**Background**

Small and mid-size metalworking firms weld brackets, frames and seat parts by hand and can't find enough welders. They need a floor-standing, six-axis arc welding robot arm, delivered with its wire feeder and torch. The controller, welding supply and wire drum already exist and stand beside it. We plan 1,200 arms a year. It is a middle-priced product: cost matters, but a stopped welding cell costs the customer more.

**Goals**

- Carry 6 kg at the tool flange.
- Reach 1,374 mm from the vertical turning axis to the wrist's bending axis.
- Turn through at least 300° about the vertical.
- Move the three main axes at 150°/s or more, the first two wrist axes at 330°/s and the last at 500°/s.
- Return to a taught point within 0.15 mm at the flange.
- Feed 1.2 mm wire at up to 15 m/min, and weld at 350 A for 60% of the time.
- Hold every axis when the power fails, and still know its position after a night switched off.

**Constraints**

- At most 190 kg, with feeder and torch.
- Existing plinths have four M16 anchors on a 280 mm square.
- The tool flange follows ISO 9409-1-40-4-M6.
- The controller supplies motors for 200 V AC, and 24 V.
- If the control fails, the three main axes must be stopped mechanically.
- The arm must stay insulated from the welding voltage.
- It works among spatter and grinding dust.
- A crane must be able to set it down in one piece.

The designer's answer:

**What the shoulder has to hold**

The worst static case is the arm stretched out level. I estimate 20 kg of upper arm at 0.28 m from the shoulder, 15 kg of elbow at 0.66 m, 7 kg of fork at 1.12 m, 4 kg of wrist at 1.30 m and the 6 kg load at 1.40 m. A feeder of 7.5 kg near the elbow, at 0.7 m, comes on top. That is 42 kg m, or about 410 N m. A 1,000 W motor of 4.77 N m through 121 to 1 at 85% gives 490 N m, so it holds the pose without overheating. At the elbow the same masses need about 140 N m, and a 750 W motor through 121 to 1 gives 240.

The links follow from the reach: 170 mm from the turning axis to the shoulder, 561 mm to the elbow, then 630 mm along and 130 mm up to the bending axis.

The elbow drive could stay on the turret and work through a parallel link. That would take 3.2 kg of motor and 4.1 kg of reducer off the elbow, which saves 7.3 × 9.81 × 0.56 = 40 N m at the shoulder, 8% of what it has. For that I would pay with a second rod, its bearings and lost travel to the rear. I put the motor on the elbow's own axis.

**Getting the cables through a turning column**

A motor on the turning axis would be the simplest first joint, but it fills the middle, and the harness would have to wrap round the outside. I use a hollow cycloidal reducer with the motor beside it, driving through a 20-tooth pinion and an 80-tooth gear. In all, 32.54 × 4 = 130 to 1. A steel tube of 42 mm bore carries the harness up the centre as loose wires and thin cables, which twist over 400 mm. The reducer's angular-contact bearings carry everything above the base.

Shoulder and elbow have cycloidal reducers with their own main bearings. Their output screws pass through aluminium, and friction must carry the torque. At the shoulder's 1,470 N m peak, twelve M10 on a 104 mm circle need 1,470 / (0.052 × 0.15 × 12) = 15.7 kN each. Each bears on a washer, because a bare head would press the casting too hard at full preload.

**Forearm and wrist**

The forearm tube is fixed to the elbow with four M8, and a hollow shaft turns inside it. If the whole tube turned, the roll reducer's bearing would carry wrist and load alone, with the load 669 mm in front of the reducer's face. Now a second bearing supports the shaft 244 mm in front of that face. Load, wrist and fork bend the shaft there with about 49 N m, or 146 N m at 3 g. On its 36 mm section with a 22 mm bore (3,940 mm³) that is at most 37 MPa. Even doubled for a notch, this is easy for C45, which bears about 200 in endless bending. The bearing's outer ring can slide, so it doesn't fight the reducer.

Roll and bend use 100 W motors, toothed belts and strain wave reducers, 100 to 1 in all, for 23 N m. At the flange, 6 kg on a 202 mm lever is 11.9 N m, and the wrist's own weight adds about 4. The twist motor drives straight into a 50 to 1 reducer rated 7 N m. Its line passes 30 mm beside the bending axis, and its leads come in along that axis.

**Wire, current and the live feeder**

With the feeder on the floor, the wire would be pushed through a long hose that changes shape with every move. I set it above the elbow. Its motor runs at 320 rpm, so the rolls turn at 320 × 20 / 44 = 145 rpm and move the wire at 18 m/min. Each spring gives about 79 N, and its lever multiplies that by 67 / 12 to 440 N on the wire.

The torch cable is stiff, so the feeder's bracket may swing by 20°. Two friction discs hold it with 620 N × 0.35 × 2 × 0.07 m = 30 N m.

I would like to lead the torch cable through the wrist. But it is 20 mm thick before its plugs and cloth, and the roll reducer's 21 mm bore is needed for the motor leads. Larger reducers would add mass beyond the elbow, so the cable hangs outside.

350 A at 60% heats like 271 A. The 70 mm² lead then carries 3.9 A/mm². The feeder frame is live. It stands on 12 mm of phenolic laminate over a 2 mm polycarbonate sheet, and its motor and gas valve are insulated from it in turn. A laminate sleeve insulates the torch in its clamp. A collision sensor sits between the clamp and the torch bracket.

**Castings for 1,200 a year**

Sand patterns and cores pay at this volume; pressure dies for pieces this large do not. Base and turret are ductile iron, because their mass loads neither shoulder nor elbow. The links from the upper arm to the wrist are A356. In iron, even half the upper arm's 11 mm wall would weigh a third more. Castings usually get 1.5° of draft, and 3 mm of stock on machined faces. At the upper arm's core hole I estimate 24 MPa with the turning axis and the shoulder at peak torque, still to be tested.

The turret hood only covers a motor, so it is moulded in flame-retardant ABS with a 3 mm wall. Shafts and rings are turned; sheet brackets and the connector box are cut by laser and folded. Gears are hobbed and case-hardened. I buy motors, reducers, bearings, seals, belts, the sensor and the cable ends.

**Building and servicing it**

The turret is built upside down with its reducer, base and cable tube, then turned over. Shoulder drive, upper arm, elbow, fork and wrist body follow. The harness comes finished and tested and goes in plugs first; split glands and slit rubber plugs then close round it. A hand hole in the turret's neck gives access to the cable tie, and a plugged window in the elbow to the roll belt. The twist drive is built and wired on the bench and comes off with the wrist's nose.

**Check against the brief**

- Payload: met at the flange, by static torque. Further out it must fall, to keep its moment under 12 N m.
- Reach: met. 170 + 561 + √(630² + 130²) = 1,374.3 mm. An upper arm of 560 mm between its axes would miss it by 0.7 mm.
- Turning range: met, 340°.
- Speeds: met by the gearing, at 170, 190, 190, 370, 375 and 600°/s. The motors' top speeds allow at least 198 on the main axes, 390 on the first two wrist axes and 780 on the last. Lifting the stretched arm at 150°/s takes 410 × 2.62 / 0.85 = 1,260 W from the 1,000 W shoulder motor, so its torque at that speed must still be checked on its maker's curve.
- Repeatability: to be tested.
- Wire speed: met, 18 m/min. Heating at 350 A: to be tested.
- Holding: every axis motor has a brake; that each holds its load is to be tested. On roll and bend it acts through the belt, so a torn belt frees that axis. The torch could then drop on someone's hand, so the manual has both belts changed within the life that their maker gives for the load, and the torch propped up before anyone reaches under it.
- Position: met, a lithium cell backs up the six absolute encoders. The connector box must come off to change it.
- Mass: met by estimate, 161 kg and 10 kg of welding equipment.
- Anchors, tool flange and supply: met, with four 18 mm holes on a 280 mm square, four M6 on a 40 mm circle, 200 V motors, and 24 V for brakes, valve and feeder.
- Mechanical stops: the turning axis has steel pins with a urethane ring, which meet at about 171°; shoulder and elbow have urethane buffers. Stretched out, the arm brings about 240 J to the pins at 170°/s. Even over the ring's whole 8 mm that peaks at 60 kN, all they bear without a set. The force must be worked out with the arm's own give, and ring or pins enlarged if it is more; then all stops are to be tested at full speed.
- Insulation, spatter and dust: provided for, to be tested.
- Lifting: two M12 eyes of 340 kg share 171 kg, with the arm folded under a spreader, so their strength is met. That the robot hangs upright is to be tested.
- Cost: not costed.

Some weak spots stay open. The torch cable winds round the wrist, so weld programs can use only part of the roll and twist travel. The controller alone limits the three wrist axes. It must also keep a rolled wrist off the shoulder when the elbow is fully down. The welding lead's loop needs a spring balancer in the cell. The buyer must say whether that travel is enough, the controller can do both, and the cell can take the balancer. The large castings have heavy places, so the first ones are radiographed.

design.py (build123d, millimetres) builds the pieces and their assembly, and ends with product, the parts list, where each made piece names the folder of its shop programs. Its other words: bodies: what moves as one, the first standing still; joins: how the copies of a body hold; joints: a tree, each at 0 in the pose drawn; stops: copies that meet at the end of a range; couples: gears, screws, belts and cables; followers: pushed along until they touch; springs: their two ends; cables: drawn only; order: each copy with the way it comes from, and how far; show: about six seconds of the product at work; stands: false if it is held, hung or bolted down; mounted: what a wall, door or bench holds; yearly: how many are made in a year; spec: the ratings, loads, sizes and flows of such a product; drives: what moves each axis; tools: tool points with their payload; harnesses: wires and cables with their ends, holds and runs, cut to length. Part 1 of 6:

FILE: design.py
"""Six-axis arc welding arm, 6 kg, 1,374 mm reach, with its wire feeder and torch.

Each link is drawn in its own frame, on its joint: x forward, y to the robot's left, z up, with the upper arm upright and the forearm level.
"""
import math
from collections import namedtuple
from functools import cache

from build123d import *


X, Y, Z = Vector(1, 0, 0), Vector(0, 1, 0), Vector(0, 0, 1)

# ---------------------------------------------------------------- axes
SHOULDER_OUT, SHOULDER_UP = 170, 420
ARM_LENGTH = 561
FOREARM_UP, FOREARM_LENGTH = 130, 630
WRIST_OFFSET, WRIST_LENGTH = 30, 200
PIVOT_X, PIVOT_Z, SHELF_UP, FEEDER_TILT, FEEDER_SWING = 80, 203, 66, 12, 20
CLAMP_X, CLAMP_Z, TORCH_TILT = 125, 154, 13
POSE = {"J2": 15, "J3": -27, "J4": 74, "J5": 40, "J6": -112}
RANGE = {"J1": (-170, 170), "J2": (-90, 155), "J3": (-85, 110), "J4": (-180, 180), "J5": (-100, 140), "J6": (-360, 360)}

BASE = TURRET = Rot(0, 0, -90)
ARM = TURRET * Pos(SHOULDER_OUT, 0, SHOULDER_UP) * Rot(0, POSE["J2"], 0)
ELBOW = ARM * Pos(0, 0, ARM_LENGTH) * Rot(0, -POSE["J3"], 0)
FORK = ELBOW * Pos(FOREARM_LENGTH, 0, FOREARM_UP) * Rot(POSE["J4"], 0, 0)
WRIST = FORK * Rot(0, POSE["J5"], 0)
HAND = WRIST * Pos(WRIST_LENGTH, 0, WRIST_OFFSET) * Rot(POSE["J6"], 0, 0)
FEEDER = ELBOW * Pos(PIVOT_X, 0, PIVOT_Z) * Rot(0, -FEEDER_TILT, 0) * Pos(0, 0, SHELF_UP)
LINK = {"base": BASE, "turret": TURRET, "arm": ARM, "elbow": ELBOW, "fork": FORK, "wrist": WRIST, "hand": HAND, "feeder": FEEDER}

# ---------------------------------------------------------------- shop sizes
DRAFT, STOCK, LEAD = 1.5, 3, 0.5
PITCH = {3: 0.5, 4: 0.7, 5: 0.8, 6: 1, 8: 1.25, 10: 1.5, 12: 1.75}
CLEARANCE = {3: 3.4, 4: 4.5, 5: 5.5, 6: 6.6, 8: 9, 10: 11}  # ISO 273, medium
CAP_HEAD = {3: (5.5, 2.5), 4: (7, 3), 5: (8.5, 4), 6: (10, 5), 8: (13, 6), 10: (16, 8)}  # ISO 4762: head, key
WASHER = {5: (5.3, 10, 1), 6: (6.4, 12, 1.6), 8: (8.4, 16, 1.6), 10: (10.5, 20, 2)}  # ISO 7089: bore, outside, thickness
PIN_OVER, REAM_UNDER = 0.01, 0.02  # a driven dowel: ground m6, in a hole that is reamed under size
DRILL_POINT, JIG_POINT = 140, 118
EDGE_BREAK = 0.3  # on the milled edges of the links, which are drawn square
ZERO_PIN, ZERO_MARK = 6, 2  # an axis is zeroed by a gauge pin through two reamed holes, or by two drilled marks in line


# ---------------------------------------------------------------- places
def seat(at, way):
    """A place whose z axis runs along way."""
    return Location(Plane(origin=at, x_dir=Z if abs(way.X) > 0.9 else X, z_dir=way))


def spot(place, *point):
    return (place * Pos(*point)).position


def toward(place, way):
    return spot(place, *way) - place.position


def polar(radius, angle):
    return radius * math.cos(math.radians(angle)), radius * math.sin(math.radians(angle))


def ring(place, circle, count, z=0, start=0):
    return [spot(place, *polar(circle / 2, start + 360 * k / count), z) for k in range(count)]


# ---------------------------------------------------------------- sketches and bodies
ACROSS = {"x": Plane.YZ, "y": Plane.XZ, "z": Plane.XY}
ALONG = {"x": X, "y": Y, "z": Z}


def outline(corners):
    """A sketch through corners (u, v) or (u, v, radius)."""
    points, bends = [Vector(c[0], c[1]) for c in corners], []
    for k, (corner, p) in enumerate(zip(corners, points)):
        if len(corner) < 3 or not corner[2]:
            bends.append([p])
            continue
        a, b = (points[k - 1] - p).normalized(), (points[(k + 1) % len(points)] - p).normalized()
        half = math.acos(a.dot(b)) / 2
        leg = corner[2] / math.tan(half)
        bends.append([p + a * leg, p + (a + b).normalized() * (corner[2] / math.sin(half) - corner[2]), p + b * leg])
    edges = []
    for bend, following in zip(bends, bends[1:] + bends[:1]):
        if len(bend) == 3:
            edges.append(Edge.make_three_point_arc(*bend))
        if (following[0] - bend[-1]).length > 1e-6:
            edges.append(Edge.make_line(bend[-1], following[0]))
    face = Face(Wire(edges))
    return face if face.normal_at().Z > 0 else -face


def box(u0, u1, v0, v1, radius=0):
    return [(u0, v0, radius), (u1, v0, radius), (u1, v1, radius), (u0, v1, radius)]


def centred(size, radius=0, more=0):
    u, v = [side / 2 + more for side in size]
    return box(-u, u, -v, v, radius)


def disc(d, u=0, v=0):
    return Face(Wire.make_circle(d / 2, Plane((u, v, 0))))


def flatted(d, flat):
    """A disc with a flat on +u."""
    return (disc(d) - outline(box(d / 2 - flat, d, -d, d))).face()


def hexagon(flats):
    return [polar(flats / math.sqrt(3), 60 * k) for k in range(6)]


def laid(shape, axis, level):
    return Pos(ALONG[axis] * level) * (ACROSS[axis] * (outline(shape) if isinstance(shape, list) else shape))


def prism(shape, axis, low, high):
    with BuildPart() as body:
        extrude(laid(shape, axis, low), amount=high - low, dir=ALONG[axis])
    return body.part


def slab(shape, axis, low, high, parting=0, ease=(0, 0), draft=DRAFT):
    """A cast body: its outline lies on the parting, it has draft both ways, and the edges of its low and high face are eased."""
    parting = min(max(parting, low), high)
    with BuildPart() as body:
        for end in (low, high):
            if end != parting:
                face = laid(shape, axis, parting)
                extrude(face if face.normal_at().dot(ALONG[axis]) * (end - parting) > 0 else -face, amount=abs(end - parting), taper=draft)
        for radius, end in zip(ease, (0, -1)):
            if radius:
                fillet(body.faces().sort_by(Axis((0, 0, 0), ALONG[axis]))[end].edges(), radius)
    return body.part


def spun(profile, place=Pos()):
    """A body of revolution about z through (diameter, z) or (diameter, z, radius)."""
    with BuildPart() as body:
        revolve(Plane.XZ * outline([(p[0] / 2, *p[1:]) for p in profile]), Axis.Z)
    return place * body.part


def rod(d, low, high, place=Pos(), bore=0):
    return spun([(bore, low), (d, low), (d, high), (bore, high)], place)


def cast_disc(d, low, high, place):
    """A disc about x whose two faces have draft from the parting y = 0."""
    with BuildPart() as body:
        add(prism(disc(d), "x", low, high))
        add(slab(box(low, high, -d, d), "y", -d, d), mode=Mode.INTERSECT)
    return place * body.part


def boss(d, high, place, ease=0):
    """A round cast boss with draft, from z = 0 of its place."""
    return spun([(0, 0), (d, 0), (d - 2 * high * math.tan(math.radians(2 * DRAFT)), high, ease), (0, high)], place)


# ---------------------------------------------------------------- machined features
# at: the mouth of a hole, the floor of a bore or face; way: out of the metal.
Cut = namedtuple("Cut", "kind at way d depth through pitch cored lead shape point", defaults=(False, 0, 0, 0, None, DRILL_POINT))


def drilled(at, way, d, depth, through=True, lead=0):
    return Cut("drill", Vector(at), way, d, depth, through, lead=lead)


def zero_mark(at, way):
    return in_jig(drilled(at, way, ZERO_MARK, 1))


def tapped(at, way, m, depth, through=False, pitch=0):
    return Cut("tap", Vector(at), way, m, depth, through, pitch or PITCH[m])


def reamed(at, way, d, depth, through=False):
    return Cut("ream", Vector(at), way, d, depth, through)


def in_jig(cut):
    """A blind hole as the jig makes it: to size down to its point."""
    return cut._replace(through=False, point=JIG_POINT)


def bored(floor, way, d, depth, cored=0, lead=0):
    """A round seat or spot face. cored: the hole that is there before; lead: the chamfer of a seat that fits."""
    return Cut("bore", Vector(floor), way, d, depth, cored=cored, lead=lead)


def faced(shape, axis, level, stock, cutter=20):
    """A flat face or pocket floor at level; the stock lies on the side of its sign."""
    return Cut("face", ALONG[axis] * level, ALONG[axis] * math.copysign(1, stock), cutter, abs(stock), shape=laid(shape, axis, level))


def pilot_hole(cut):
    """The drill before a tap or reamer: diameter and full depth."""
    if cut.kind == "tap":
        return round(cut.d - cut.pitch + 0.01, 1), cut.depth + (0 if cut.through else 3 * cut.pitch)
    if cut.kind == "ream":
        return round(cut.d - (0.2 if cut.d <= 13 else 0.5), 1), cut.depth + (0 if cut.through or cut.point == JIG_POINT else 1.5)
    return cut.d, cut.depth


def removed(cut):
    if cut.kind == "face":
        return Solid.extrude(cut.shape, cut.way * cut.depth)
    place = Location(Plane(cut.at, z_dir=cut.way))
    if cut.kind in ("bore", "back"):
        mouth = [(cut.d, cut.depth - cut.lead), (cut.d + 2 * cut.lead, cut.depth)] if cut.lead else [(cut.d, cut.depth)]
        return spun([(0, 0), (cut.d, 0), *mouth, (0, cut.depth)], place)
    if cut.through and cut.lead:
        return spun([(0, -cut.depth - 0.5), (cut.d, -cut.depth - 0.5), (cut.d, -cut.lead), (cut.d + 2 * cut.lead + 1, 0.5), (0, 0.5)], place)
    if cut.through:
        return rod(cut.d, -cut.depth - 0.5, 0.5, place)
    d, depth = pilot_hole(cut)
    step = [(cut.d, -cut.depth), (d, -cut.depth)] if d < cut.d else []
    return spun([(0, 0.5), (cut.d, 0.5), *step, (d, -depth), (0, -depth - d / 2 / math.tan(math.radians(cut.point / 2)))], place)


def machine(cuts):
    """Takes faces and bores, then the holes, off the part that is being built."""
    for cut in cuts:
        if cut.kind in ("face", "bore", "back"):
            add(removed(cut), mode=Mode.SUBTRACT)
    for kind in ("drill", "ream", "tap"):
        if holes := [removed(cut) for cut in cuts if cut.kind == kind]:
            add(holes, mode=Mode.SUBTRACT)


def within(place, cuts):
    """Holes given in a link's frame, in the frame of a piece that stands at place."""
    return [c._replace(at=spot(place.inverse(), *c.at), way=toward(place.inverse(), c.way)) for c in cuts]


class Bolting(namedtuple("Bolting", "link m length grip points way washer", defaults=(False,))):
    """A set of cap screws: points lie on the joint face, way runs toward the heads."""

    def taps(self, through=0):
        return [tapped(p, self.way, self.m, through or self.length - self.grip + 2 * PITCH[self.m], bool(through)) for p in self.points]

    def seats(self):
        return [Vector(p) + self.way * self.grip for p in self.points]

    def heads(self):
        return [p + self.way * WASHER[self.m][2] if self.washer else p for p in self.seats()]

    def holes(self, sunk=0):
        wells = [bored(p, self.way, (WASHER[self.m][1] if self.washer else CAP_HEAD[self.m][0]) + 2, sunk) for p in self.seats() if sunk]
        return wells + [drilled(p, self.way, CLEARANCE[self.m], self.grip) for p in self.seats()]


# ---------------------------------------------------------------- turned and folded pieces
# (diameter, z) with z rising; grooves: (diameter, z, width); threads: (diameter, from an end, to z, inside); vees: (diameter, z) where the flanks of a 60 degree groove would meet
FINE_PITCH, VEE_ROOT = 1, 0.5
Turned = namedtuple("Turned", "outside inside grooves threads vees pitch", defaults=((), (), (), FINE_PITCH))


def stepped(start, *steps, bore=False, lead=LEAD):
    """The profile of steps (diameter, up to z), with a lead-in on each edge that stands out."""
    way, points = (-1 if bore else 1), []
    for k, (d, end) in enumerate(steps):
        first = k == 0 or way * (d - steps[k - 1][0]) > 2 * lead
        last = k == len(steps) - 1 or way * (d - steps[k + 1][0]) > 2 * lead
        points += [(d - way * 2 * lead, start), (d, start + lead)] if first else [(d, start)]
        points += [(d, end - lead), (d - way * 2 * lead, end)] if last else [(d, end)]
        start = end
    return points


def turned(form, cuts=()):
    with BuildPart() as piece:
        with BuildSketch(Plane.XZ):
            add(outline([(d / 2, z) for d, z in form.outside + form.inside[::-1]]))
            for d, z, width in form.grooves:
                add(outline(box(d / 2, d, z, z + width)), mode=Mode.SUBTRACT)
            for d, z in form.vees:
                add(Pos(d / 2, z) * outline([(0, 0, VEE_ROOT), polar(4, -30), polar(4, 30)]), mode=Mode.SUBTRACT)
        revolve(axis=Axis.Z)
        machine(cuts)
    return piece.part


Gear = namedtuple("Gear", "module teeth low high")


def backlash(gear):
    return 0.06 * gear.module


def tooth_gaps(gear):
    """The involute gaps of a spur gear, 20 degrees, with a tooth on +x."""
    pitch_r = gear.module * gear.teeth / 2
    base_r, root_r, over_r = pitch_r * math.cos(math.radians(20)), pitch_r - 1.25 * gear.module, pitch_r + 1.2 * gear.module
    unrolled = lambda r: math.tan(a := math.acos(min(base_r / r, 1))) - a
    half = lambda r: math.degrees((math.pi * gear.module / 2 + backlash(gear)) / (2 * pitch_r) + unrolled(r) - unrolled(pitch_r))
    start = max(base_r, root_r)
    left, right = [[Vector(polar(r, side * half(r))) for r in (root_r, start, (start + over_r) / 2, over_r)] for side in (1, -1)]
    edges = [Edge.make_three_point_arc(*flank[1:]) for flank in (left, right)] + [Edge.make_line(left[k], right[k]) for k in (0, 3)]
    edges += [Edge.make_line(*flank[:2]) for flank in (left, right) if start > root_r]
    gap = prism(Face(Wire(edges)), "z", gear.low, gear.high)
    return [Rot(0, 0, 360 * (k + 0.5) / gear.teeth) * gap for k in range(gear.teeth)]


Sheet = namedtuple("Sheet", "thickness shape holes flanges radius", defaults=((), 0))
Flange = namedtuple("Flange", "start end up shape holes", defaults=((),))  # on the edge from start to end, with the metal on its left; its sketch: u along the edge, v from the end of the bend


def folded(sheet, cuts=()):
    """A sheet on z = 0 with square flanges, bent on an inside radius of one thickness unless it names another."""
    t, r = sheet.thickness, sheet.radius or sheet.thickness
    with BuildPart() as piece:
        with BuildSketch():
            add(laid(sheet.shape, "z", 0))
            for hole in sheet.holes:
                add(laid(hole, "z", 0), mode=Mode.SUBTRACT)
        extrude(amount=t)
        for flange in sheet.flanges:
            start, along = Vector(flange.start), Vector(flange.end) - Vector(flange.start)
            out = along.normalized().cross(Z)
            centre = start + Z * (t + r if flange.up > 0 else -r)
            edge = Face(Wire.make_polygon([start, start + along, start + along + Z * t, start + Z * t]))
            revolve(edge, Axis(centre, along * -flange.up), 90)
            leg = Plane(centre + out * r, x_dir=along, z_dir=out * flange.up)
            extrude(leg * Face(outline(flange.shape).outer_wire(), [h.outer_wire() for h in flange.holes]), amount=t, dir=out)
        machine(cuts)
    return piece.part


# ---------------------------------------------------------------- motors and reducers
Servo = namedtuple("Servo", "name square corner pilot circle m flange body cap cap_length shaft shaft_length key grams")
SERVO_LARGE = Servo("AC servo motor 200 V 1000 W, 4.77 N m, 14.3 peak, 4000 rpm, 24 V brake, absolute encoder", 130, 168, 110, 145, 8, 12, 90, 98, 60, 22, 45, 6, 7200)
SERVO_MIDDLE = Servo("AC servo motor 200 V 750 W, 2.39 N m, 7.1 peak, 4500 rpm, 24 V brake, absolute encoder", 80, 104, 70, 90, 5, 8, 80, 66, 36, 16, 35, 5, 3200)
SERVO_SMALL = Servo("AC servo motor 200 V 100 W, 0.32 N m, 1.1 peak, 6500 rpm, 24 V brake, absolute encoder", 40, 53, 30, 45, 3, 5, 70, 38, 18, 8, 25, 0, 680)
PILOT_HEIGHT, SHAFT_FLAT = 3, 0.5
SOCKET_PITCH, SMALL_SOCKET_PITCH, SOCKET_FACE = 22, 18, 16

Reducer = namedtuple("Reducer", "name ratio out_d body_d front flange_d flange_from flange_to length case out hub grams")
J1_GEAR = Reducer("hollow cycloidal reducer 50C, 32.54 to 1, 490 N m, with angular-contact main bearings and seal", 32.54, 150, 182, 8, 222, 20, 44, 68, (8, 204, 10), (9, 118, 10), 66, 14600)
J2_GEAR = Reducer("cycloidal reducer 60, 121 to 1, 600 N m, with angular-contact main bearings and seal", 121, 138, 152, 7, 183, 24, 44, 69.5, (16, 168, 8), (12, 104, 10), 35, 8900)
J3_GEAR = Reducer("cycloidal reducer 25, 121 to 1, 245 N m, with angular-contact main bearings and seal", 121, 94, 110, 7, 133, 24, 44, 62, (16, 122, 5), (9, 68, 8), 28, 4100)
J4_GEAR = Reducer("strain wave reducer, hollow unit 20, 50 to 1, 25 N m, bore 21, with crossed roller bearing", 50, 70, 74, 8, 95, 11, 19, 44.5, (12, 84, 3), (8, 62, 4), 26, 1330)
J5_GEAR = Reducer("strain wave reducer, high-torque unit 17 with input shaft, 100 to 1, 31 N m, with crossed roller bearing", 100, 48, 62, 4, 79, 25, 33, 33, (6, 71, 4), (6, 27, 5), 14, 680)
J6_GEAR = Reducer("strain wave reducer, high-torque unit 14, 50 to 1, 7 N m, with crossed roller bearing", 50, 38, 54, 3, 70, 22, 30, 30, (6, 63, 3), (6, 17, 4), 16, 520)
INPUT_FROM, INPUT_SEAT = 10, 45  # the input gear's nose, and the end of the motor shaft in it


def motor_screws(link, servo, place, length):
    return Bolting(link, servo.m, length, servo.flange, ring(place, servo.circle, 4, 0, 45), toward(place, -Z))


def case_screws(link, gear, place, length, behind=False, under=0):
    count, circle, m = gear.case
    level = gear.flange_from if behind else gear.flange_to
    return Bolting(link, m, length, gear.flange_to - gear.flange_from + under, ring(place, circle, count, -level, 180 / count), toward(place, -Z if behind else Z))


def output_screws(link, gear, place, length, grip, washer=False):
    count, circle, m = gear.out
    return Bolting(link, m, length, grip, ring(place, circle, count), toward(place, Z), washer)


# ---------------------------------------------------------------- base and J1
BASE_D, BASE_TOP, BASE_WALL, FOOT_HEIGHT = 346, 147, 12, 30
ANCHOR_SQUARE, ANCHOR_HOLE = 280, 18  # four M16 anchors
WELL_D, WELL_FLOOR, CARRIER_SEAT, WELL_UNDER = 246, 113, 108, 92
PORT_X, PORT_HALF, PORT_TOP, PORT_Z = -210, 80, 133, 70
STOP_SEAT = 135  # on a boss, so that the turret's pin sweeps 5 mm over the raw top of the port
BOX_DEPTH, BOX_WIDTH, BOX_HEIGHT, BOX_SHEET, SOCKET_Y, SOCKET_DOWN = 40, 146, 110, 1.5, 30, 12
GASKET, GASKET_SET, GASKET_OUT, GASKET_WIDTH = 3, 2, 2, 6  # closed-cell foam, which the box's edge squeezes by a third before it lands on its standoffs
STOP_RADIUS, TURN_PIN, TURN_PIN_OUT, TURN_PAD, PAD_HEIGHT = 186, (20, 44), 14, 36, 15  # the pins meet 1.3 degrees past the range, and bear 60 kN without a set
TURN_ZERO = (-199, 32)
J1_OUTLET_ANGLE, J1_OUTLET_R, J1_OUTLET_STEP, J1_OUTLET_MOUTH, J1_OUTLET_Z = -100, 32, 100, 170, 100
TUBE_D, TUBE_BORE = 50, 42
EARTH_AT, BOND_AT = [seat((PORT_X, y, PORT_Z + 12), -X) for y in (-63, 63)]  # the supply's earth wire and the box's have a screw each, on bare spots
LOCK_WASHER, EARTH_LUG, EARTH_STUD, EARTH_NUT = 0.6, 0.8, (5, 12), (8, 4.7)
J1_AT = seat((0, 0, CARRIER_SEAT), -Z)
BOX_AT = Location(Plane((PORT_X - BOX_DEPTH - BOX_SHEET, 0, PORT_Z), x_dir=Y, z_dir=X))
BOX_POSTS = [(y, z) for y in (-63, 63) for z in (-42, 42)]
EARTH_STUD_XY = (58, 22)
EARTH_STUD_AT = BOX_AT * Pos(*EARTH_STUD_XY)
BOARD_SIZE, BOARD_HOLES, BOARD_UP, BOARD_LIFT = (80, 38), (-35, 35), 32, 6.5
HOLDER_PEGS = [(-23.25, 15), (23.25, 3)]  # of the AA cell holder
BOARD_AT = BOX_AT * Pos(0, BOARD_UP, BOX_SHEET + BOARD_LIFT)
SOCKETS_AT = [BOX_AT * Pos(y, -SOCKET_DOWN, 0) for y in (-SOCKET_Y, SOCKET_Y)]
Socket = namedtuple("Socket", "thread key contacts")  # key: its angle; contacts: (count, circle)
POWER_SOCKET, SIGNAL_SOCKET = SOCKETS = Socket(45, 90, ((1, 0), (6, 10), (12, 20), (18, 30))), Socket(36, 0, ((1, 0), (7, 9), (13, 17), (20, 25)))  # neither plug fits the other socket
SOCKET_BACK, SOCKET_NUT, SOCKET_FLAT, SOCKET_PLAY = 14, 4, 1.5, 0.15  # a flat on each thread keys the shell in a D hole

# ---------------------------------------------------------------- turret and J2
SKIRT_D, SKIRT_LOW, DECK, TURRET_WALL = 380, CARRIER_SEAT + J1_GEAR.flange_to, 280, 8
GEAR_ROOF, GEAR_TOP = 208, 220
CENTRE_GEAR, PINION = Gear(2, 80, 0, 14), Gear(2, 20, 0, 17)
CENTRE_GEAR_Z, CENTRE_GEAR_BORE, CENTRE_GEAR_CIRCLE = 186, 62, 76
J1_MOTOR_ANGLE = 153
J1_MOTOR_XY = polar(CENTRE_GEAR.module * (CENTRE_GEAR.teeth + PINION.teeth) / 2, J1_MOTOR_ANGLE)
J1_MOTOR_AT = seat((*J1_MOTOR_XY, GEAR_TOP), -Z) * Rot(0, 0, -90)
PINION_AT = Pos(*J1_MOTOR_XY, GEAR_TOP - SERVO_MIDDLE.shaft_length) * Rot(0, 0, 90)
BARREL_END, HUB_FACE, CARRIER_FACE = -38, -40, -44
SHOULDER_D, SHOULDER_RIM, SHOULDER_COLLAR, J2_MOTOR_FACE = 203, 126, 180, 46
NECK_RIGHT, NECK_LEFT, NECK_REAR = -35, 120, -22
EYE_AT, EYE_ROOM = (-2, 166, 386), 56
POST_FOOT, POST_D, POST_THREAD, POST_STUD = (EYE_AT[0], -176, 269), 26, 16, 24  # the second eye: folded, the robot hangs upright from a spreader on the two
POST_SEAT = POST_D + 6  # its spot face sinks through the deck, into a collar on the boss
NOSE_SLOPE, TURRET_DRAFT = ((200, 208), (124, DECK)), 1.2
Buffer = namedtuple("Buffer", "d height m stud")
BUFFER, ELBOW_BUFFER = Buffer(40, 15, 8, 12), Buffer(25, 12, 6, 10)
BUFFER_Y, REAR_BUFFER, FRONT_BUFFER = -65, (-120, 269), 58  # J2's stops: sunk in the deck, and so far up the slope
SHOULDER_ZERO = (-10, 107)  # from the axis
HOOD_SEAT, HOOD_TOP, HOOD_WALL = 281, 368, 3
HOOD_COVE, HOOD_HEEL = 1.5, 3  # the radii over and under the flange, where it leaves the dome; the lower one leaves a land on the narrow sides
HARNESS_Y = -118  # the plane of the two cable loops
DECK_GLAND = (92, HARNESS_Y, 275)
GLAND_THREAD, GLAND_FLATS, GLAND_SEAT, GLAND_BORE = 32, 36, 44, 12  # split glands: every plug of the harness passes their tapped holes
HAND_HOLE, HAND_COVER, HAND_SCREWS, HAND_SHEET, HAND_SLOPE, HAND_Y = (70, 112), (96, 140), (82, 126), 2, 45, 42  # in the neck's roof, over the J1 tie and the branches
HAND_PAD_AT = Pos(36, 0, 432) * Rot(0, -HAND_SLOPE, 0)
HAND_HOLE_AT = HAND_PAD_AT * Pos(0, HAND_Y)
SHOULDER = seat((SHOULDER_OUT, 0, SHOULDER_UP), Y)
J2_AT = seat((SHOULDER_OUT, CARRIER_FACE, SHOULDER_UP), -Y)
J2_MOTOR_AT = seat((SHOULDER_OUT, J2_MOTOR_FACE, SHOULDER_UP), -Y)
TIE_SHEET, TIE_HOLES, TIE_HALF, TIE_Z = 3, (29, 40), 10, 318  # the harness twists over the whole height from the base to this tie
TURRET_TIE_AT = Rot(0, 0, 188) * Pos(13.5, 0, GEAR_TOP + 2)

# ---------------------------------------------------------------- upper arm
ARM_HUBS, ARM_BACK_R, ARM_FRONT_R = (100, 78), 980, 720
ARM_INSIDE, ARM_OUTSIDE, ARM_PARTING, ARM_WALL, HUB_FLOOR = -43, -102, -63, 11, -62
ARM_PAD, DUCT_X, DUCT_HALF, DUCT_FROM, DUCT_TO, DUCT_TOP = -104, -60, 46, 175, 395, -133
CORE_HOLES = (250, 320)
PAD_WALL = 9  # the core steps out behind the cover's pad, so that with its stock the pad is cast as thick as the wall
FACET_AT, FACET_R, FACET_DEPTH = (38.5, -74, 290), 400, 18  # a bevel on the outer front edge, which runs out before the hubs
SIGN_AT, SIGN_SIZE, SIGN_HOLES, SIGN_SHEET, SIGN_PAD = (-52, 294), (110, 120), (96, 106), 1.5, 2.5  # the warning plate on the inner face
# J3's stops: a lug under the overhang meets a buffer behind the arm's hub, or one in front of it, whose shim is chosen so that it touches 0.2 degrees past the range.
# There the fork is 6 to 27 mm off the arm; a rolled wrist nears the shoulder barrel half a degree sooner, and the controller keeps it out of that corner
ELBOW_STOP_R, ELBOW_STOP_Y, ELBOW_LUG_ANGLE, ELBOW_LUG_HALF, BUFFER_SHIM = 98, -76, 60, 11, 1
ELBOW_STOPS = [(110.6, 1, 0), (-85.5, -1, BUFFER_SHIM)]  # J3 with the lug on the buffer's middle, side of the lug, shim
ELBOW_ZERO_AT, ELBOW_ZERO_POSE = Rot(0, -150, 0) * Pos(88, BARREL_END + 1), 90
J2_OUT_AT, J3_OUT_AT = seat((0, CARRIER_FACE, 0), -Y), seat((0, CARRIER_FACE, ARM_LENGTH), -Y)

# ---------------------------------------------------------------- elbow, J3 and J4
ELBOW_D, ELBOW_RIM, ELBOW_COLLAR, J3_MOTOR_FACE = 154, 84, 137, 36
HOUSING_FRONT, HOUSING_REAR, HOUSING_LEFT, HOUSING_RIGHT, HOUSING_TOP, ROOF_TOP, OVERHANG_LOW = 142, -8, 58, -100, 190, 228, 115
HOUSING_WALL_IN, ROLL_PLATE_X, PLATE_SHEET, REAR_COVER_DEPTH = 130, 94, 4, 16
ELBOW_GLAND = (26, HARNESS_Y, 122)
J3_AT, J3_MOTOR_AT = seat((0, CARRIER_FACE, 0), -Y), seat((0, J3_MOTOR_FACE, 0), -Y)
ROLL_FACE = HOUSING_FRONT + J4_GEAR.flange_to
FOREARM = seat((0, 0, FOREARM_UP), X)
J4_AT, J4_OUT_AT = seat((ROLL_FACE, 0, FOREARM_UP), X), seat((ROLL_FACE - FOREARM_LENGTH, 0, 0), X)
Belt = namedtuple("Belt", "teeth width small large centres")
BELT_PITCH, PULLEY_HUB = 3, 6
# The brakes of J4 and J5 hold through these belts: the manual has both changed within the life that their maker gives for the load, and the torch propped up before anyone reaches under it
J4_BELT, J5_BELT = Belt(82, 9, 24, 48, 68), Belt(106, 6, 30, 30, 114)  # HTD 3M
J4_BELT_X, J4_BELT_SLOPE, J4_INPUT_END, J4_INPUT_CIRCLE = 109.5, 13.6, 50.5, 27.5
J4_MOTOR_Y, J4_MOTOR_Z = -polar(J4_BELT.centres, J4_BELT_SLOPE)[0], FOREARM_UP + polar(J4_BELT.centres, J4_BELT_SLOPE)[1]
J4_MOTOR_AT = seat((ROLL_PLATE_X - PLATE_SHEET, J4_MOTOR_Y, J4_MOTOR_Z), X)
ROLL_PLATE_AT = Location(Plane.YZ.offset(ROLL_PLATE_X - PLATE_SHEET))
ROLL_POSTS = [(38, 164), (38, 104), (-26, 171)]
TUBE_SQUARE, TUBE_SCREWS, TUBE_SEAT, TUBE_END, TUBE_WAIST, TUBE_MOUTH = 110, 116, 162, 420, 77, 92
ROLL_BEARING, BIG_SEAL = (50, 72, 12), (50, 72, 8)
ROLL_LIP, ROLL_FLOAT = 3, 0.6  # a lip centres the roll shaft on the reducer's output, and the outer ring of its bearing slides in an H7 seat
EAR_TOP, EAR_Y, COVER_LEFT = 204, 62, 57
REAR_COVER_WALL = 4
RELIEF_TOP, RELIEF_LEFT, RELIEF_SLOPE = 126, -36, 37  # a bevel on the rear cover's lower edge clears the upper arm while J3's buffer gives
GREASE_PORTS = [(8, -22.5), (-27, -45)]  # y, angle on the barrel

# ---------------------------------------------------------------- fork and J5
FORK_R, FORK_HALF, FORK_TAIL, FORK_REAR, FORK_SEAT, GAP_HALF, GAP_ROOT = 50, 56, -196, TUBE_END + 2 - FOREARM_LENGTH, -178, 37.5, -84
SHAFT_END, SHAFT_BORE, SHAFT_CIRCLE = FORK_REAR + 4, 22, 37
COVER_TOP, COVER_WALL = 76, 3.5
COVER_SCREWS = [(45, 0), (-66, 45), (-66, -45), (-191, 0)]
J5_FACE, J5_MOTOR_FACE, J5_BELT_Y = 21, 45, 65.7
J5_AT, J5_MOTOR_AT = seat((0, J5_FACE, 0), -Y), seat((-J5_BELT.centres, J5_MOTOR_FACE, 0), Y)
BEND_BEARING, BEND_BEARING_Y, END_CAP = (60, 78, 10), -41, (47, 6)
BEND_FLOAT = 0.6  # the outer ring slides in an H7 seat, so that the reducer's bearing alone places the wrist
BEND_ZERO, BEND_ZERO_PIN = polar(44.5, 7), 3  # blind in the wrist body; the right cover's front screw boss shuts the fork's hole

# ---------------------------------------------------------------- wrist and J6
WRIST_R, WRIST_HALF, WRIST_FACE, NOSE_FLANGE, NOSE_SPIGOT, NOSE_END, JOURNAL_SPIGOT = 42, 36, 122, 98, 76, 186, 38
TWIST = seat((0, 0, WRIST_OFFSET), X)
J6_FACE, ADAPTOR_THICK = 166, 10
J6_AT, J6_OUT_AT = TWIST * Pos(0, 0, J6_FACE), seat((J6_FACE - WRIST_LENGTH, 0, 0), X)
J6_MOTOR_AT = J6_AT * Pos(0, 0, -J6_GEAR.length - ADAPTOR_THICK) * Rot(0, 0, 90)
J6_HUB, J6_SET, J6_SET_TURNS = 6.5, 7, (0, 120)  # the wave generator's hub, and its two set screws: one on the flat
JOURNAL_AT = seat((0, -WRIST_HALF, 0), -Y)
JOURNAL_SEAT = -BEND_BEARING_Y - WRIST_HALF + BEND_BEARING[2]
LEAD_SHEET, LEAD_ROOT, LEAD_HALF, LEAD_HOLES, LEAD_TIE_Y = 1.5, 6.5, 5, [(26, -4.5), (26, 4.5)], -8  # a bracket reaches through the journal, and holds the J6 leads on J5's axis
LEAD_BRACKET_AT = JOURNAL_AT * Pos(0, 0, JOURNAL_SEAT + 2)
NOSE_D, NOSE_SEAL = 69, (50, 62, 7)
FLANGE_D, FLANGE_CIRCLE, FLANGE_RECESS, FLANGE_PIN = 50, 40, 25, 6  # ISO 9409-1-40-4-M6
FLANGE_AT = seat((0, 0, 0), X)

# ---------------------------------------------------------------- torch
TORCH = Pos(CLAMP_X, 0, CLAMP_Z) * Rot(0, TORCH_TILT, 0)  # x runs down the torch
TORCH_AT = TORCH * seat((0, 0, 0), X)
SENSOR_Z, SENSOR_D, SENSOR_TOP, CLAMP_HALF, CLAMP_BORE, CLAMP_GAP = -48, 52, -54, 12, 32, 1
TORCH_KEY, KEY_OUT = (6, 12), 2.5  # a dowel in the clamp places and clocks the torch
SENSOR_PIN, SENSOR_PINS = (4, 5), (-18, 18)  # two dowels stand out of each face of the sensor
RING_SEAT, RING_OUT = 6, 5  # the ring that centres the bracket in the flange's ISO 9409 recess
NECK_D, NECK_WALL, NECK_FROM, NECK_STRAIGHT, NECK_RADIUS, NECK_BEND, NECK_TAIL = 12, 2.5, 10, 150, 60, 35, 50
LINING_D, LINING_TO, JACKET_D, JACKET_FROM, JACKET_TO, HOLDER_SOCKET = 14, 158, 18, 32, 152, 12  # round the live copper lie a mica and a steel tube on the straight, and a soft sleeve on the bend
NECK_END_AT = TORCH * Pos(NECK_FROM + NECK_STRAIGHT, 0, -NECK_RADIUS) * Rot(0, NECK_BEND, 0) * seat((NECK_TAIL, 0, NECK_RADIUS), X)
TIP_SEAT, TIP_LENGTH, STICK_OUT = 34, 36, 15
BODY_REAR, BODY_D, BODY_COLLAR, BODY_END = -100, 21.8, 20, 26
SLEEVE_END, SLEEVE_MOUTH = 52, 30
POWER_PIN, PIN_NOSE, PIN_LENGTH, PIN_RING, PIN_STEP, PIN_SET = 14, 12, 34, 4, 8, 17  # the plugs on the torch cable's ends
UNION_THREAD, UNION_LENGTH, PIN_COLLAR, PIN_FERRULE, BOOT_D, BOOT_LENGTH = 20, 11, 3, 12, 27, 95  # a union nut draws each plug's collar onto its socket
HOLDER_THREAD, NOZZLE_THREAD, THREAD_END = 16, 22, 20

# ---------------------------------------------------------------- feeder
PIVOT = seat((PIVOT_X, HOUSING_RIGHT, PIVOT_Z), Y)
PIVOT_SHAFT_AT = seat((0, HOUSING_RIGHT, -SHELF_UP), Y)
PIVOT_BEARING, PIVOT_SEAT, PIVOT_SPAN, PIVOT_BORE, PIVOT_OUT = (25, 37, 7), 36.985, 34, 17, 16  # the seat is M7
PIVOT_FLANGE = 41  # the heads of the retainer's screws go in past it
# The stop pin carries a urethane ring in the bracket's slot, and two friction discs that a spring of 620 N presses on the bracket:
# they hold 30 N m, 2.5 times what the feeder's weight can give, and yield to 70 N across the torch cable's stiff end
STOP_PIN_R, STOP_PIN_ANGLE, SWING_PIN, SWING_PAD, FRICTION_DISC = 70, -60, (12, 40), 24, (12.2, 37, 3)
DRAG_SPRING_D, DRAG_SPRING_WIRE, DRAG_SPRING_LENGTH, DRAG_SPRING_FREE = 20, 3.5, 26, 31.5
BARRIER = 2  # an unbroken sheet between the live screw heads in the insulating plate and the earthed bracket
SHELF_SHEET, SHELF_REAR, SHELF_FRONT, SHELF_RIGHT, SHELF_LEFT, INSULATOR = 5, -134, 166, -50, 52, 12
SHELF_BEND = 9.5  # the inside radius that S355 of this thickness takes
SHELF_LIP, LIP_HOLES_DOWN, LIP_HOLES = 22, 17, (-82, 5, 109, 135)  # M5, for the user's hose clips; the middle two come with screws
WIRE_Z, FEED_X, FRAME_HALF, FRAME_POST, FRAME_TOP = 84, 80, 93, 26, 100
FRAME_BACK, FRAME_FLOOR, FRAME_FRONT, LEVER_IN, LEVER_OUT = -28, -14, 46, 5, 34
LEVER_PIN, LEVER_LIFT, LEVER_STOP_Z, FEEDER_DOWEL = (8, 30), 90, 142, (6, 24)  # a wave washer takes up the 1 mm of end play, and keeps a lifted lever up
ROLL_D, ROLL_HALF, ROLL_GEAR, FEED_PINION = 40, 25, Gear(1, 44, 0, 8), Gear(1, 20, 0, 8)
WIRE_D, WIRE_GROOVE, LINER_D = 1.2, 1.35, 4  # the wire stands 0.45 out of the V groove: each pressure roll bears on it with 440 N, and can follow it so far
ROLL_Z = WIRE_Z - WIRE_D + WIRE_GROOVE - ROLL_D / 2
FEED_MESH = math.degrees(math.acos(2 * ROLL_HALF / (ROLL_GEAR.teeth + FEED_PINION.teeth)))
FEED_SHAFT_Z = ROLL_Z - ROLL_HALF * math.tan(math.radians(FEED_MESH))
# Motor and valve are insulated from the live frame: by a sheet under both, a ring round the pilot, bushes round the screws and a sleeve in the pinion
MOTOR_BACK, FEED_PILOT, PILOT_RING, SCREW_BUSH, PINION_SLEEVE, FEED_FLAT = FRAME_BACK - BARRIER, 26, (30, 10), (8, 3.5, 12, 3), 12, 1  # bush: shank, its length, flange, its height
FEED_SHAFT = 8
FEED_MOTOR_AT = Pos(FEED_X, MOTOR_BACK, FEED_SHAFT_Z)
PRESSURE_ROLL = (10, 30, 9)
ROLL_SHIM = (10, 16, 1)  # DIN 988; it bears on the inner ring, and keeps the turning outer ring off the lever
PRESSURE_Z = WIRE_Z + (WIRE_D + PRESSURE_ROLL[1]) / 2
LEVER_PIVOT, LEVER_TOP, LEVER_TAIL, STUD_HALF, SPRING_SEAT, SPRING_LENGTH, TOWER_TOP, TOWER_WIDTH = (13, 127), 137, 12, 80, 141, 24, 188, 23
# Each stud swings out of its lever's fork with cup, spring and nut, and so keeps its setting; the cup must rise 1.3 over the fork's end, which keeps it shut, and can sink 3 before it lands on the sleeve
STUD_Z, STUD_LENGTH, STUD_EYE, STUD_SWING, STUD_LEDGE, STUD_SLEEVE, CLEVIS_TOP = 109, 70, (14, 9), 55, 110.3, (10, 18), 117
INLET_FROM, INLET_LENGTH, INLET_D, INLET_FUNNEL = -19, 58, 5, drilled((0, 0, 0), -Z, 2, 3, lead=1.2)  # the rear roll comes off past its nose
SPRING_D, SPRING_WIRE, SPRING_FREE = 14, 1.8, 33.5
STUD_Y = (LEVER_IN + LEVER_OUT) / 2
ADAPTOR_AT = seat((FEED_X + FRAME_HALF, 0, WIRE_Z), X)
LUG_FLAT, GAS_FLAT, ADAPTOR_SPIGOT, SPIGOT_FLAT, ADAPTOR_FLANGE, BOOT_END = 20, 21, 20, 8.5, 26, 45
GUIDE_AT, GUIDE_SPIGOT = seat((FEED_X, FRAME_FLOOR, WIRE_Z), Y), 8
POST_X, POST_TOP = -100, 68
VALVE_X, VALVE_FOOT = FEED_X + 78, 4

# ---------------------------------------------------------------- cable saddles: link, foot, way up, way of the cable
SADDLE_HEIGHT, SADDLE_FLOOR = 7, 2
SADDLES = {
    "base": ("base", Vector(-80, -60, WELL_UNDER), -Z, X),
    "arm low": ("arm", Vector(DUCT_X, ARM_PAD, DUCT_FROM + 12), -Y, Z),
    "arm middle": ("arm", Vector(DUCT_X, ARM_PAD, (DUCT_FROM + DUCT_TO) / 2), -Y, Z),
    "arm high": ("arm", Vector(DUCT_X, ARM_PAD, DUCT_TO - 12), -Y, Z),
    "fork": ("fork", Vector(-70, -FORK_HALF, 0), -Y, X),
    "feeder": ("feeder", Vector(28, HOUSING_RIGHT - PIVOT_OUT - SHELF_SHEET, -24), -Y, Z),
    "shelf": ("feeder", Vector(-85, -34, INSULATOR), Z, X),
    "ear": ("elbow", Vector(HOUSING_REAR - 7, EAR_Y, EAR_TOP - 9), Y, X),
    "edge": ("elbow", Vector(114, HOUSING_LEFT, 181), Y, X),
    "front": ("elbow", Vector(HOUSING_FRONT, -75, 180), X, -Y),
    "leg": ("feeder", Vector(46, HOUSING_RIGHT - PIVOT_OUT - SHELF_SHEET, -24), -Y, Z),
}
CLIP_BORE, CLIP_D, CLIP_OFFSET, CLIP_TAB = 20, 26, 21, 2  # steel clamps carry the welding lead and the gas hose
CLAMPS = {
    "deck": ("turret", Vector(-52, -156, DECK - 6), Z, X),
    "duct low": ("arm", Vector(DUCT_X - 33, DUCT_TOP - 1.5, DUCT_FROM + 50), -Y, -Z),
    "duct high": ("arm", Vector(DUCT_X - 33, DUCT_TOP - 1.5, DUCT_TO - 50), -Y, -Z),
    "elbow": ("elbow", Vector(ELBOW_GLAND[0], HARNESS_Y - 22, 149), -Y, X),
}

# ---------------------------------------------------------------- slit rubber plugs, which shut the leads' ways against dust once the connectors have passed
LeadSeal = namedtuple("LeadSeal", "link at hole length bore grams")
J2_WAY = Vector(polar(1, 190)[0], 0, polar(1, 190)[1])
LEAD_SEALS = {
    "J2 lead seal": LeadSeal("turret", seat(SHOULDER.position + Y * 76 + J2_WAY * 102, J2_WAY), 50, 10, 7, 30),
    "J3 lead seal": LeadSeal("elbow", Pos(26, 33, 90), 28, 9, 6.5, 9),
    "Cover lead seal": LeadSeal("elbow", seat((HOUSING_REAR - REAR_COVER_DEPTH, 30, 166), -X), 20, 5, 8, 3),
    "Pivot lead seal": LeadSeal("feeder", seat((0, HOUSING_RIGHT - PIVOT_OUT - SHELF_SHEET, -SHELF_UP), -Y), PIVOT_BORE + 3, 4.5, 5.5, 3),
}
J2_SEAL, J3_SEAL, COVER_SEAL, PIVOT_SEAL = LEAD_SEALS.values()

# ---------------------------------------------------------------- screws
BOLTS = {
    "J1 carrier": output_screws("base", J1_GEAR, J1_AT, 30, CARRIER_SEAT - WELL_UNDER),
    "cable tube": Bolting("base", 5, 12, 5, ring(Pos(), 68, 4, WELL_UNDER, 45), -Z),
    "box": Bolting("base", 5, 10, BOX_SHEET, [spot(BOX_AT, y, z, BOX_SHEET) for y, z in BOX_POSTS], -X),
    "earth": Bolting("base", 5, 10, LOCK_WASHER + EARTH_LUG, [EARTH_AT.position, BOND_AT.position], -X),
    "board": Bolting("base", 3, 6, 1.6, [spot(BOARD_AT, x, 0, 0) for x in BOARD_HOLES], X),
    "J1 case": case_screws("turret", J1_GEAR, J1_AT, 40),
    "centre gear": Bolting("turret", 5, 20, CENTRE_GEAR.high, ring(Pos(), CENTRE_GEAR_CIRCLE, 6, CENTRE_GEAR_Z), Z),
    "J1 motor": motor_screws("turret", SERVO_MIDDLE, J1_MOTOR_AT, 16),
    "turret tie": Bolting("turret", 4, 10, TIE_SHEET, [spot(TURRET_TIE_AT, x, 0, 0) for x in TIE_HOLES], Z),
    "hood": Bolting("turret", 5, 12, HOOD_WALL, [(x, y, HOOD_SEAT) for x, y in ((-175, -20), (-168, 50), (-114, 122), (-42, 128))], Z),
    "hand cover": Bolting("turret", 5, 10, HAND_SHEET, [spot(HAND_HOLE_AT, u * HAND_SCREWS[0] / 2, v * HAND_SCREWS[1] / 2) for u in (-1, 1) for v in (-1, 0, 1)], toward(HAND_HOLE_AT, Z)),
    "J2 case": case_screws("turret", J2_GEAR, J2_AT, 30),
    "J2 motor": motor_screws("turret", SERVO_LARGE, J2_MOTOR_AT, 20),
    "J2 input": Bolting("turret", 6, 45, INPUT_SEAT - INPUT_FROM, [spot(J2_AT, 0, 0, -INPUT_SEAT)], -Y),
    "J2 carrier": output_screws("arm", J2_GEAR, J2_OUT_AT, 35, CARRIER_FACE - HUB_FLOOR, washer=True),
    "J3 carrier": output_screws("arm", J3_GEAR, J3_OUT_AT, 35, CARRIER_FACE - HUB_FLOOR, washer=True),

    "duct": Bolting("arm", 5, 16, 8, [(DUCT_X + x, ARM_PAD, z) for x in (-37, 37) for z in (DUCT_FROM + 25, DUCT_TO - 25)], -Y),
    "J3 case": case_screws("elbow", J3_GEAR, J3_AT, 30),
    "J3 motor": motor_screws("elbow", SERVO_MIDDLE, J3_MOTOR_AT, 16),
    "J3 input": Bolting("elbow", 6, 45, INPUT_SEAT - INPUT_FROM, [spot(J3_AT, 0, 0, -INPUT_SEAT)], -Y),
    "J4 case": case_screws("elbow", J4_GEAR, J4_AT, 16),
    "J4 pulley": Bolting("elbow", 3, 10, 6.5, ring(J4_AT, J4_INPUT_CIRCLE, 6, -J4_INPUT_END), -X),
    "J4 motor": motor_screws("elbow", SERVO_SMALL, J4_MOTOR_AT, 10),
    "roll plate": Bolting("elbow", 4, 12, PLATE_SHEET, [(ROLL_PLATE_X, y, z) for y, z in ROLL_POSTS], -X),
    "tube": Bolting("elbow", 8, 35, TUBE_SEAT - HOUSING_FRONT, ring(FOREARM, TUBE_SCREWS, 4, HOUSING_FRONT, 45), X),
    "rear cover": Bolting("elbow", 4, 16, 8, [(HOUSING_REAR, y, z) for y, z in ((50, 181), (50, 93), (-92, 181), (-92, 124))], -X),
    "retainer": Bolting("elbow", 4, 10, 2.5, ring(PIVOT, 49, 3, 0, 90), -Y),
    "J4 output": output_screws("fork", J4_GEAR, J4_OUT_AT, 12, 7),
    "fork": Bolting("fork", 5, 35, FORK_SEAT - SHAFT_END, ring(FLANGE_AT, SHAFT_CIRCLE, 6, SHAFT_END), X),
    "J5 case": case_screws("fork", J5_GEAR, J5_AT, 16, behind=True),
    "J5 motor": motor_screws("fork", SERVO_SMALL, J5_MOTOR_AT, 10),
    "bend plate": Bolting("fork", 4, 12, PLATE_SHEET, [spot(J5_MOTOR_AT, 0, v, 0) for v in (-32, 32)], Y),
    "left cover": Bolting("fork", 4, 12, 5, [(x, FORK_HALF, z) for x, z in COVER_SCREWS], Y),
    "right cover": Bolting("fork", 4, 12, 5, [(x, -FORK_HALF, z) for x, z in COVER_SCREWS], -Y),
    "J5 output": output_screws("wrist", J5_GEAR, J5_AT, 16, 9, washer=True),
    "journal": Bolting("wrist", 4, 20, 13, ring(JOURNAL_AT, 47, 4, 0, 45), -Y),
    "lead bracket": Bolting("wrist", 3, 6, LEAD_SHEET, [spot(LEAD_BRACKET_AT, *p) for p in LEAD_HOLES], -Y),
    "J6 case": case_screws("wrist", J6_GEAR, J6_AT, 25, behind=True, under=ADAPTOR_THICK),
    "J6 motor": motor_screws("wrist", SERVO_SMALL, J6_MOTOR_AT, 10),
    "nose": Bolting("wrist", 4, 12, 5, ring(TWIST, 89, 4, WRIST_FACE, 45), X),
    "J6 output": output_screws("hand", J6_GEAR, J6_OUT_AT, 16, 10),
    "holder": Bolting("hand", 6, 20, 12, ring(FLANGE_AT, FLANGE_CIRCLE, 4, 0, 45), X),
    "sensor top": Bolting("hand", 6, 20, 12, [spot(TORCH, SENSOR_TOP, y, SENSOR_Z + 6) for y in (-14, 14)], toward(TORCH, -X)),
    "sensor foot": Bolting("hand", 6, 25, 17, [spot(TORCH, -CLAMP_HALF, y, SENSOR_Z) for y in (-14, 14)], toward(TORCH, X)),
    "clamp": Bolting("hand", 6, 30, 20, [spot(TORCH, 0, y, -CLAMP_GAP) for y in (-22, 22)], toward(TORCH, Z)),
    "pivot": Bolting("feeder", 4, 12, SHELF_SHEET, ring(PIVOT_SHAFT_AT, 34, 6, -PIVOT_OUT), -Y),
    "insulator": Bolting("feeder", 5, 20, INSULATOR + BARRIER - 2, [(x, y, -BARRIER) for x, y in ((-40, -34), (-40, 28), (128, -41), (-122, -34))], Z, washer=True),
    "frame": Bolting("feeder", 6, 16, 4, [(FEED_X + x, 22, INSULATOR) for x in (-STUD_HALF, STUD_HALF)], -Z, washer=True),
    "post": Bolting("feeder", 6, 20, 4, [(POST_X + x, 22, INSULATOR) for x in (-15, 15)], -Z, washer=True),
    "straightener": Bolting("feeder", 5, 20, 8, [(POST_X + x, 26, POST_TOP) for x in (-15, 15)], Z),
    "feed motor": Bolting("feeder", 5, 30, FRAME_FLOOR - MOTOR_BACK + SCREW_BUSH[3], [(FEED_X + x, MOTOR_BACK, z) for x, z in ((-30, 34.5), (30, 34.5), (0, 100))], Y, washer=True),
    "valve": Bolting("feeder", 5, 20, BARRIER + VALVE_FOOT + SCREW_BUSH[3], [(VALVE_X, FRAME_BACK, z) for z in (46, 64)], -Y, washer=True),
    "lip": Bolting("feeder", 5, 10, 0, [(x, SHELF_LEFT, -BARRIER - LIP_HOLES_DOWN) for x in LIP_HOLES[1:3]], Y, washer=True),
    "guard": Bolting("feeder", 4, 10, 1.5, [(FEED_X + x, FRAME_FRONT, 52) for x in (-STUD_HALF, STUD_HALF)], Y),
    "current lug": Bolting("feeder", 8, 10, 2, [spot(ADAPTOR_AT, 0, LUG_FLAT, 13)], -Y),
    **{"saddle " + name: Bolting(link, 4, 10 if name == "shelf" else 8, SADDLE_FLOOR, [foot], up) for name, (link, foot, up, _) in SADDLES.items()},
    **{"clamp " + name: Bolting(link, 6, 12, CLIP_TAB, [foot], up) for name, (link, foot, up, _) in CLAMPS.items()},
}


# ---------------------------------------------------------------- base
ANCHORS = [(x * ANCHOR_SQUARE / 2, y * ANCHOR_SQUARE / 2) for x in (-1, 1) for y in (-1, 1)]
LOCATING_HOLES = [spot(Rot(0, 0, turn), 186, 35, FOOT_HEIGHT + 2) for turn in range(45, 360, 90)]
PORT_WINDOW = box(-54, 54, 32, PORT_TOP - 15, 10)
BASE_STOP_AT, BASE_STOP_SEAT = Pos(-STOP_RADIUS, 0, STOP_SEAT), TURN_PIN[1] - PAD_HEIGHT
J1_OUTLET_AT = Rot(0, 0, J1_OUTLET_ANGLE) * seat((0, 0, J1_OUTLET_Z), X)  # grease from the filler passes the gears and the reducer, and leaves round the cable tube
J1_OUTLET = (spot(J1_OUTLET_AT, 0, 0, J1_OUTLET_MOUTH + 1), toward(J1_OUTLET_AT, Z))


@cache
def base_skin():
    with BuildPart() as skin:
        add(spun([(0, 6), (BASE_D - 1, 6), (BASE_D, FOOT_HEIGHT - 6), (BASE_D - 7, BASE_TOP, 6), (WELL_D + 3, BASE_TOP, 4), (WELL_D, WELL_FLOOR, 5), (0, WELL_FLOOR)]))
        for turn in range(45, 360, 90):  # feet
            add(Rot(0, 0, turn) * slab([(140, -66, 4), (228, -32, 30), (228, 32, 30), (140, 66, 4)], "z", -STOCK, FOOT_HEIGHT + 2, FOOT_HEIGHT - 6, (0, 4)))
        add(slab(box(PORT_X - 5, -150, -PORT_HALF, PORT_HALF, 9), "z", 8, PORT_TOP, FOOT_HEIGHT - 6, (0, 4)))
        add(boss(TURN_PAD + 3, 5, BASE_STOP_AT * Pos(0, 0, -3)))
    return skin.part


@cache
def base_room():
    inside = BASE_D - 2 * BASE_WALL
    with BuildPart() as room:
        add(spun([(0, -STOCK - 1), (inside, -STOCK - 1), (inside - 7, BASE_TOP - BASE_WALL, 6), (WELL_D + 24, BASE_TOP - BASE_WALL, 6), (WELL_D + 22, WELL_UNDER - 2, 12), (0, WELL_UNDER - 2)]))
        add(rod(TUBE_D - 2 * STOCK, 80, WELL_FLOOR + 1))
        add(prism(PORT_WINDOW, "x", PORT_X - 6, -142))
        add(rod(42, -BASE_STOP_SEAT, 0, BASE_STOP_AT), mode=Mode.SUBTRACT)
        add(rod(20, 120, J1_OUTLET_MOUTH, J1_OUTLET_AT), mode=Mode.SUBTRACT)
    return room.part


def base_cuts():
    return [
        bored((0, 0, 0), -Z, 470, STOCK + 1, cored=BASE_D - 2 * BASE_WALL - 4),
        bored((0, 0, WELL_UNDER), -Z, 230, STOCK, cored=TUBE_D - 2 * STOCK),
        bored((0, 0, CARRIER_SEAT), Z, J1_GEAR.out_d, WELL_FLOOR - CARRIER_SEAT, TUBE_D - 2 * STOCK, LEAD),
        bored((0, 0, CARRIER_SEAT + 1), -Z, TUBE_D, CARRIER_SEAT - WELL_UNDER + 1, TUBE_D - 2 * STOCK, 3 * LEAD),  # the lead-in is wider than the tube's O-ring
        *[bored((x, y, FOOT_HEIGHT), Z, 36, STOCK) for x, y in ANCHORS],
        bored(BASE_STOP_AT.position, Z, TURN_PAD + 4, BASE_TOP - STOP_SEAT),
        faced(box(-PORT_HALF - 15, PORT_HALF + 15, -5, PORT_TOP + 15), "x", PORT_X, -6),
        *[drilled((x, y, FOOT_HEIGHT), Z, ANCHOR_HOLE, FOOT_HEIGHT + STOCK) for x, y in ANCHORS],
        *[reamed(p, Z, 8, FOOT_HEIGHT + 2, through=True) for p in LOCATING_HOLES],
        reamed(BASE_STOP_AT.position, Z, TURN_PIN[0], BASE_STOP_SEAT + 1, through=True), in_jig(reamed((*TURN_ZERO, PORT_TOP), Z, ZERO_PIN, 10)),
        in_jig(drilled(*J1_OUTLET, 9, J1_OUTLET_MOUTH + 1 - J1_OUTLET_STEP)), tapped(*J1_OUTLET, 10, 11, pitch=1),
        in_jig(drilled(spot(J1_OUTLET_AT, 0, 0, J1_OUTLET_STEP), J1_OUTLET[1], 8, J1_OUTLET_STEP - J1_OUTLET_R)),
        in_jig(drilled((*polar(J1_OUTLET_R, J1_OUTLET_ANGLE), CARRIER_SEAT), Z, 7, CARRIER_SEAT - J1_OUTLET_Z)),
        *[tapped((PORT_X, y, PORT_Z + z), -X, 5, 10) for y, z in BOX_POSTS],
        *BOLTS["J1 carrier"].holes(), *[cut for name in ("cable tube", "earth", "saddle base") for cut in BOLTS[name].taps()],
    ]


def make_base():
    with BuildPart() as base:
        add(base_skin())
        add(base_room(), mode=Mode.SUBTRACT)
        machine(base_cuts())
    return base.part


# ---------------------------------------------------------------- turret
HOOD_RIM = [(NECK_REAR - 2, -33, 6), (NECK_REAR - 2, 137, 8), (-118, 134, 20), (-176, 58, 40), (-185, 0, 60), (-182, -33, 8)]
DECK_OPENING = [(-34, -22, 10), (-34, 112, 10), (-108, 110, 20), (-156, 50, 30), (-160, -22, 10)]
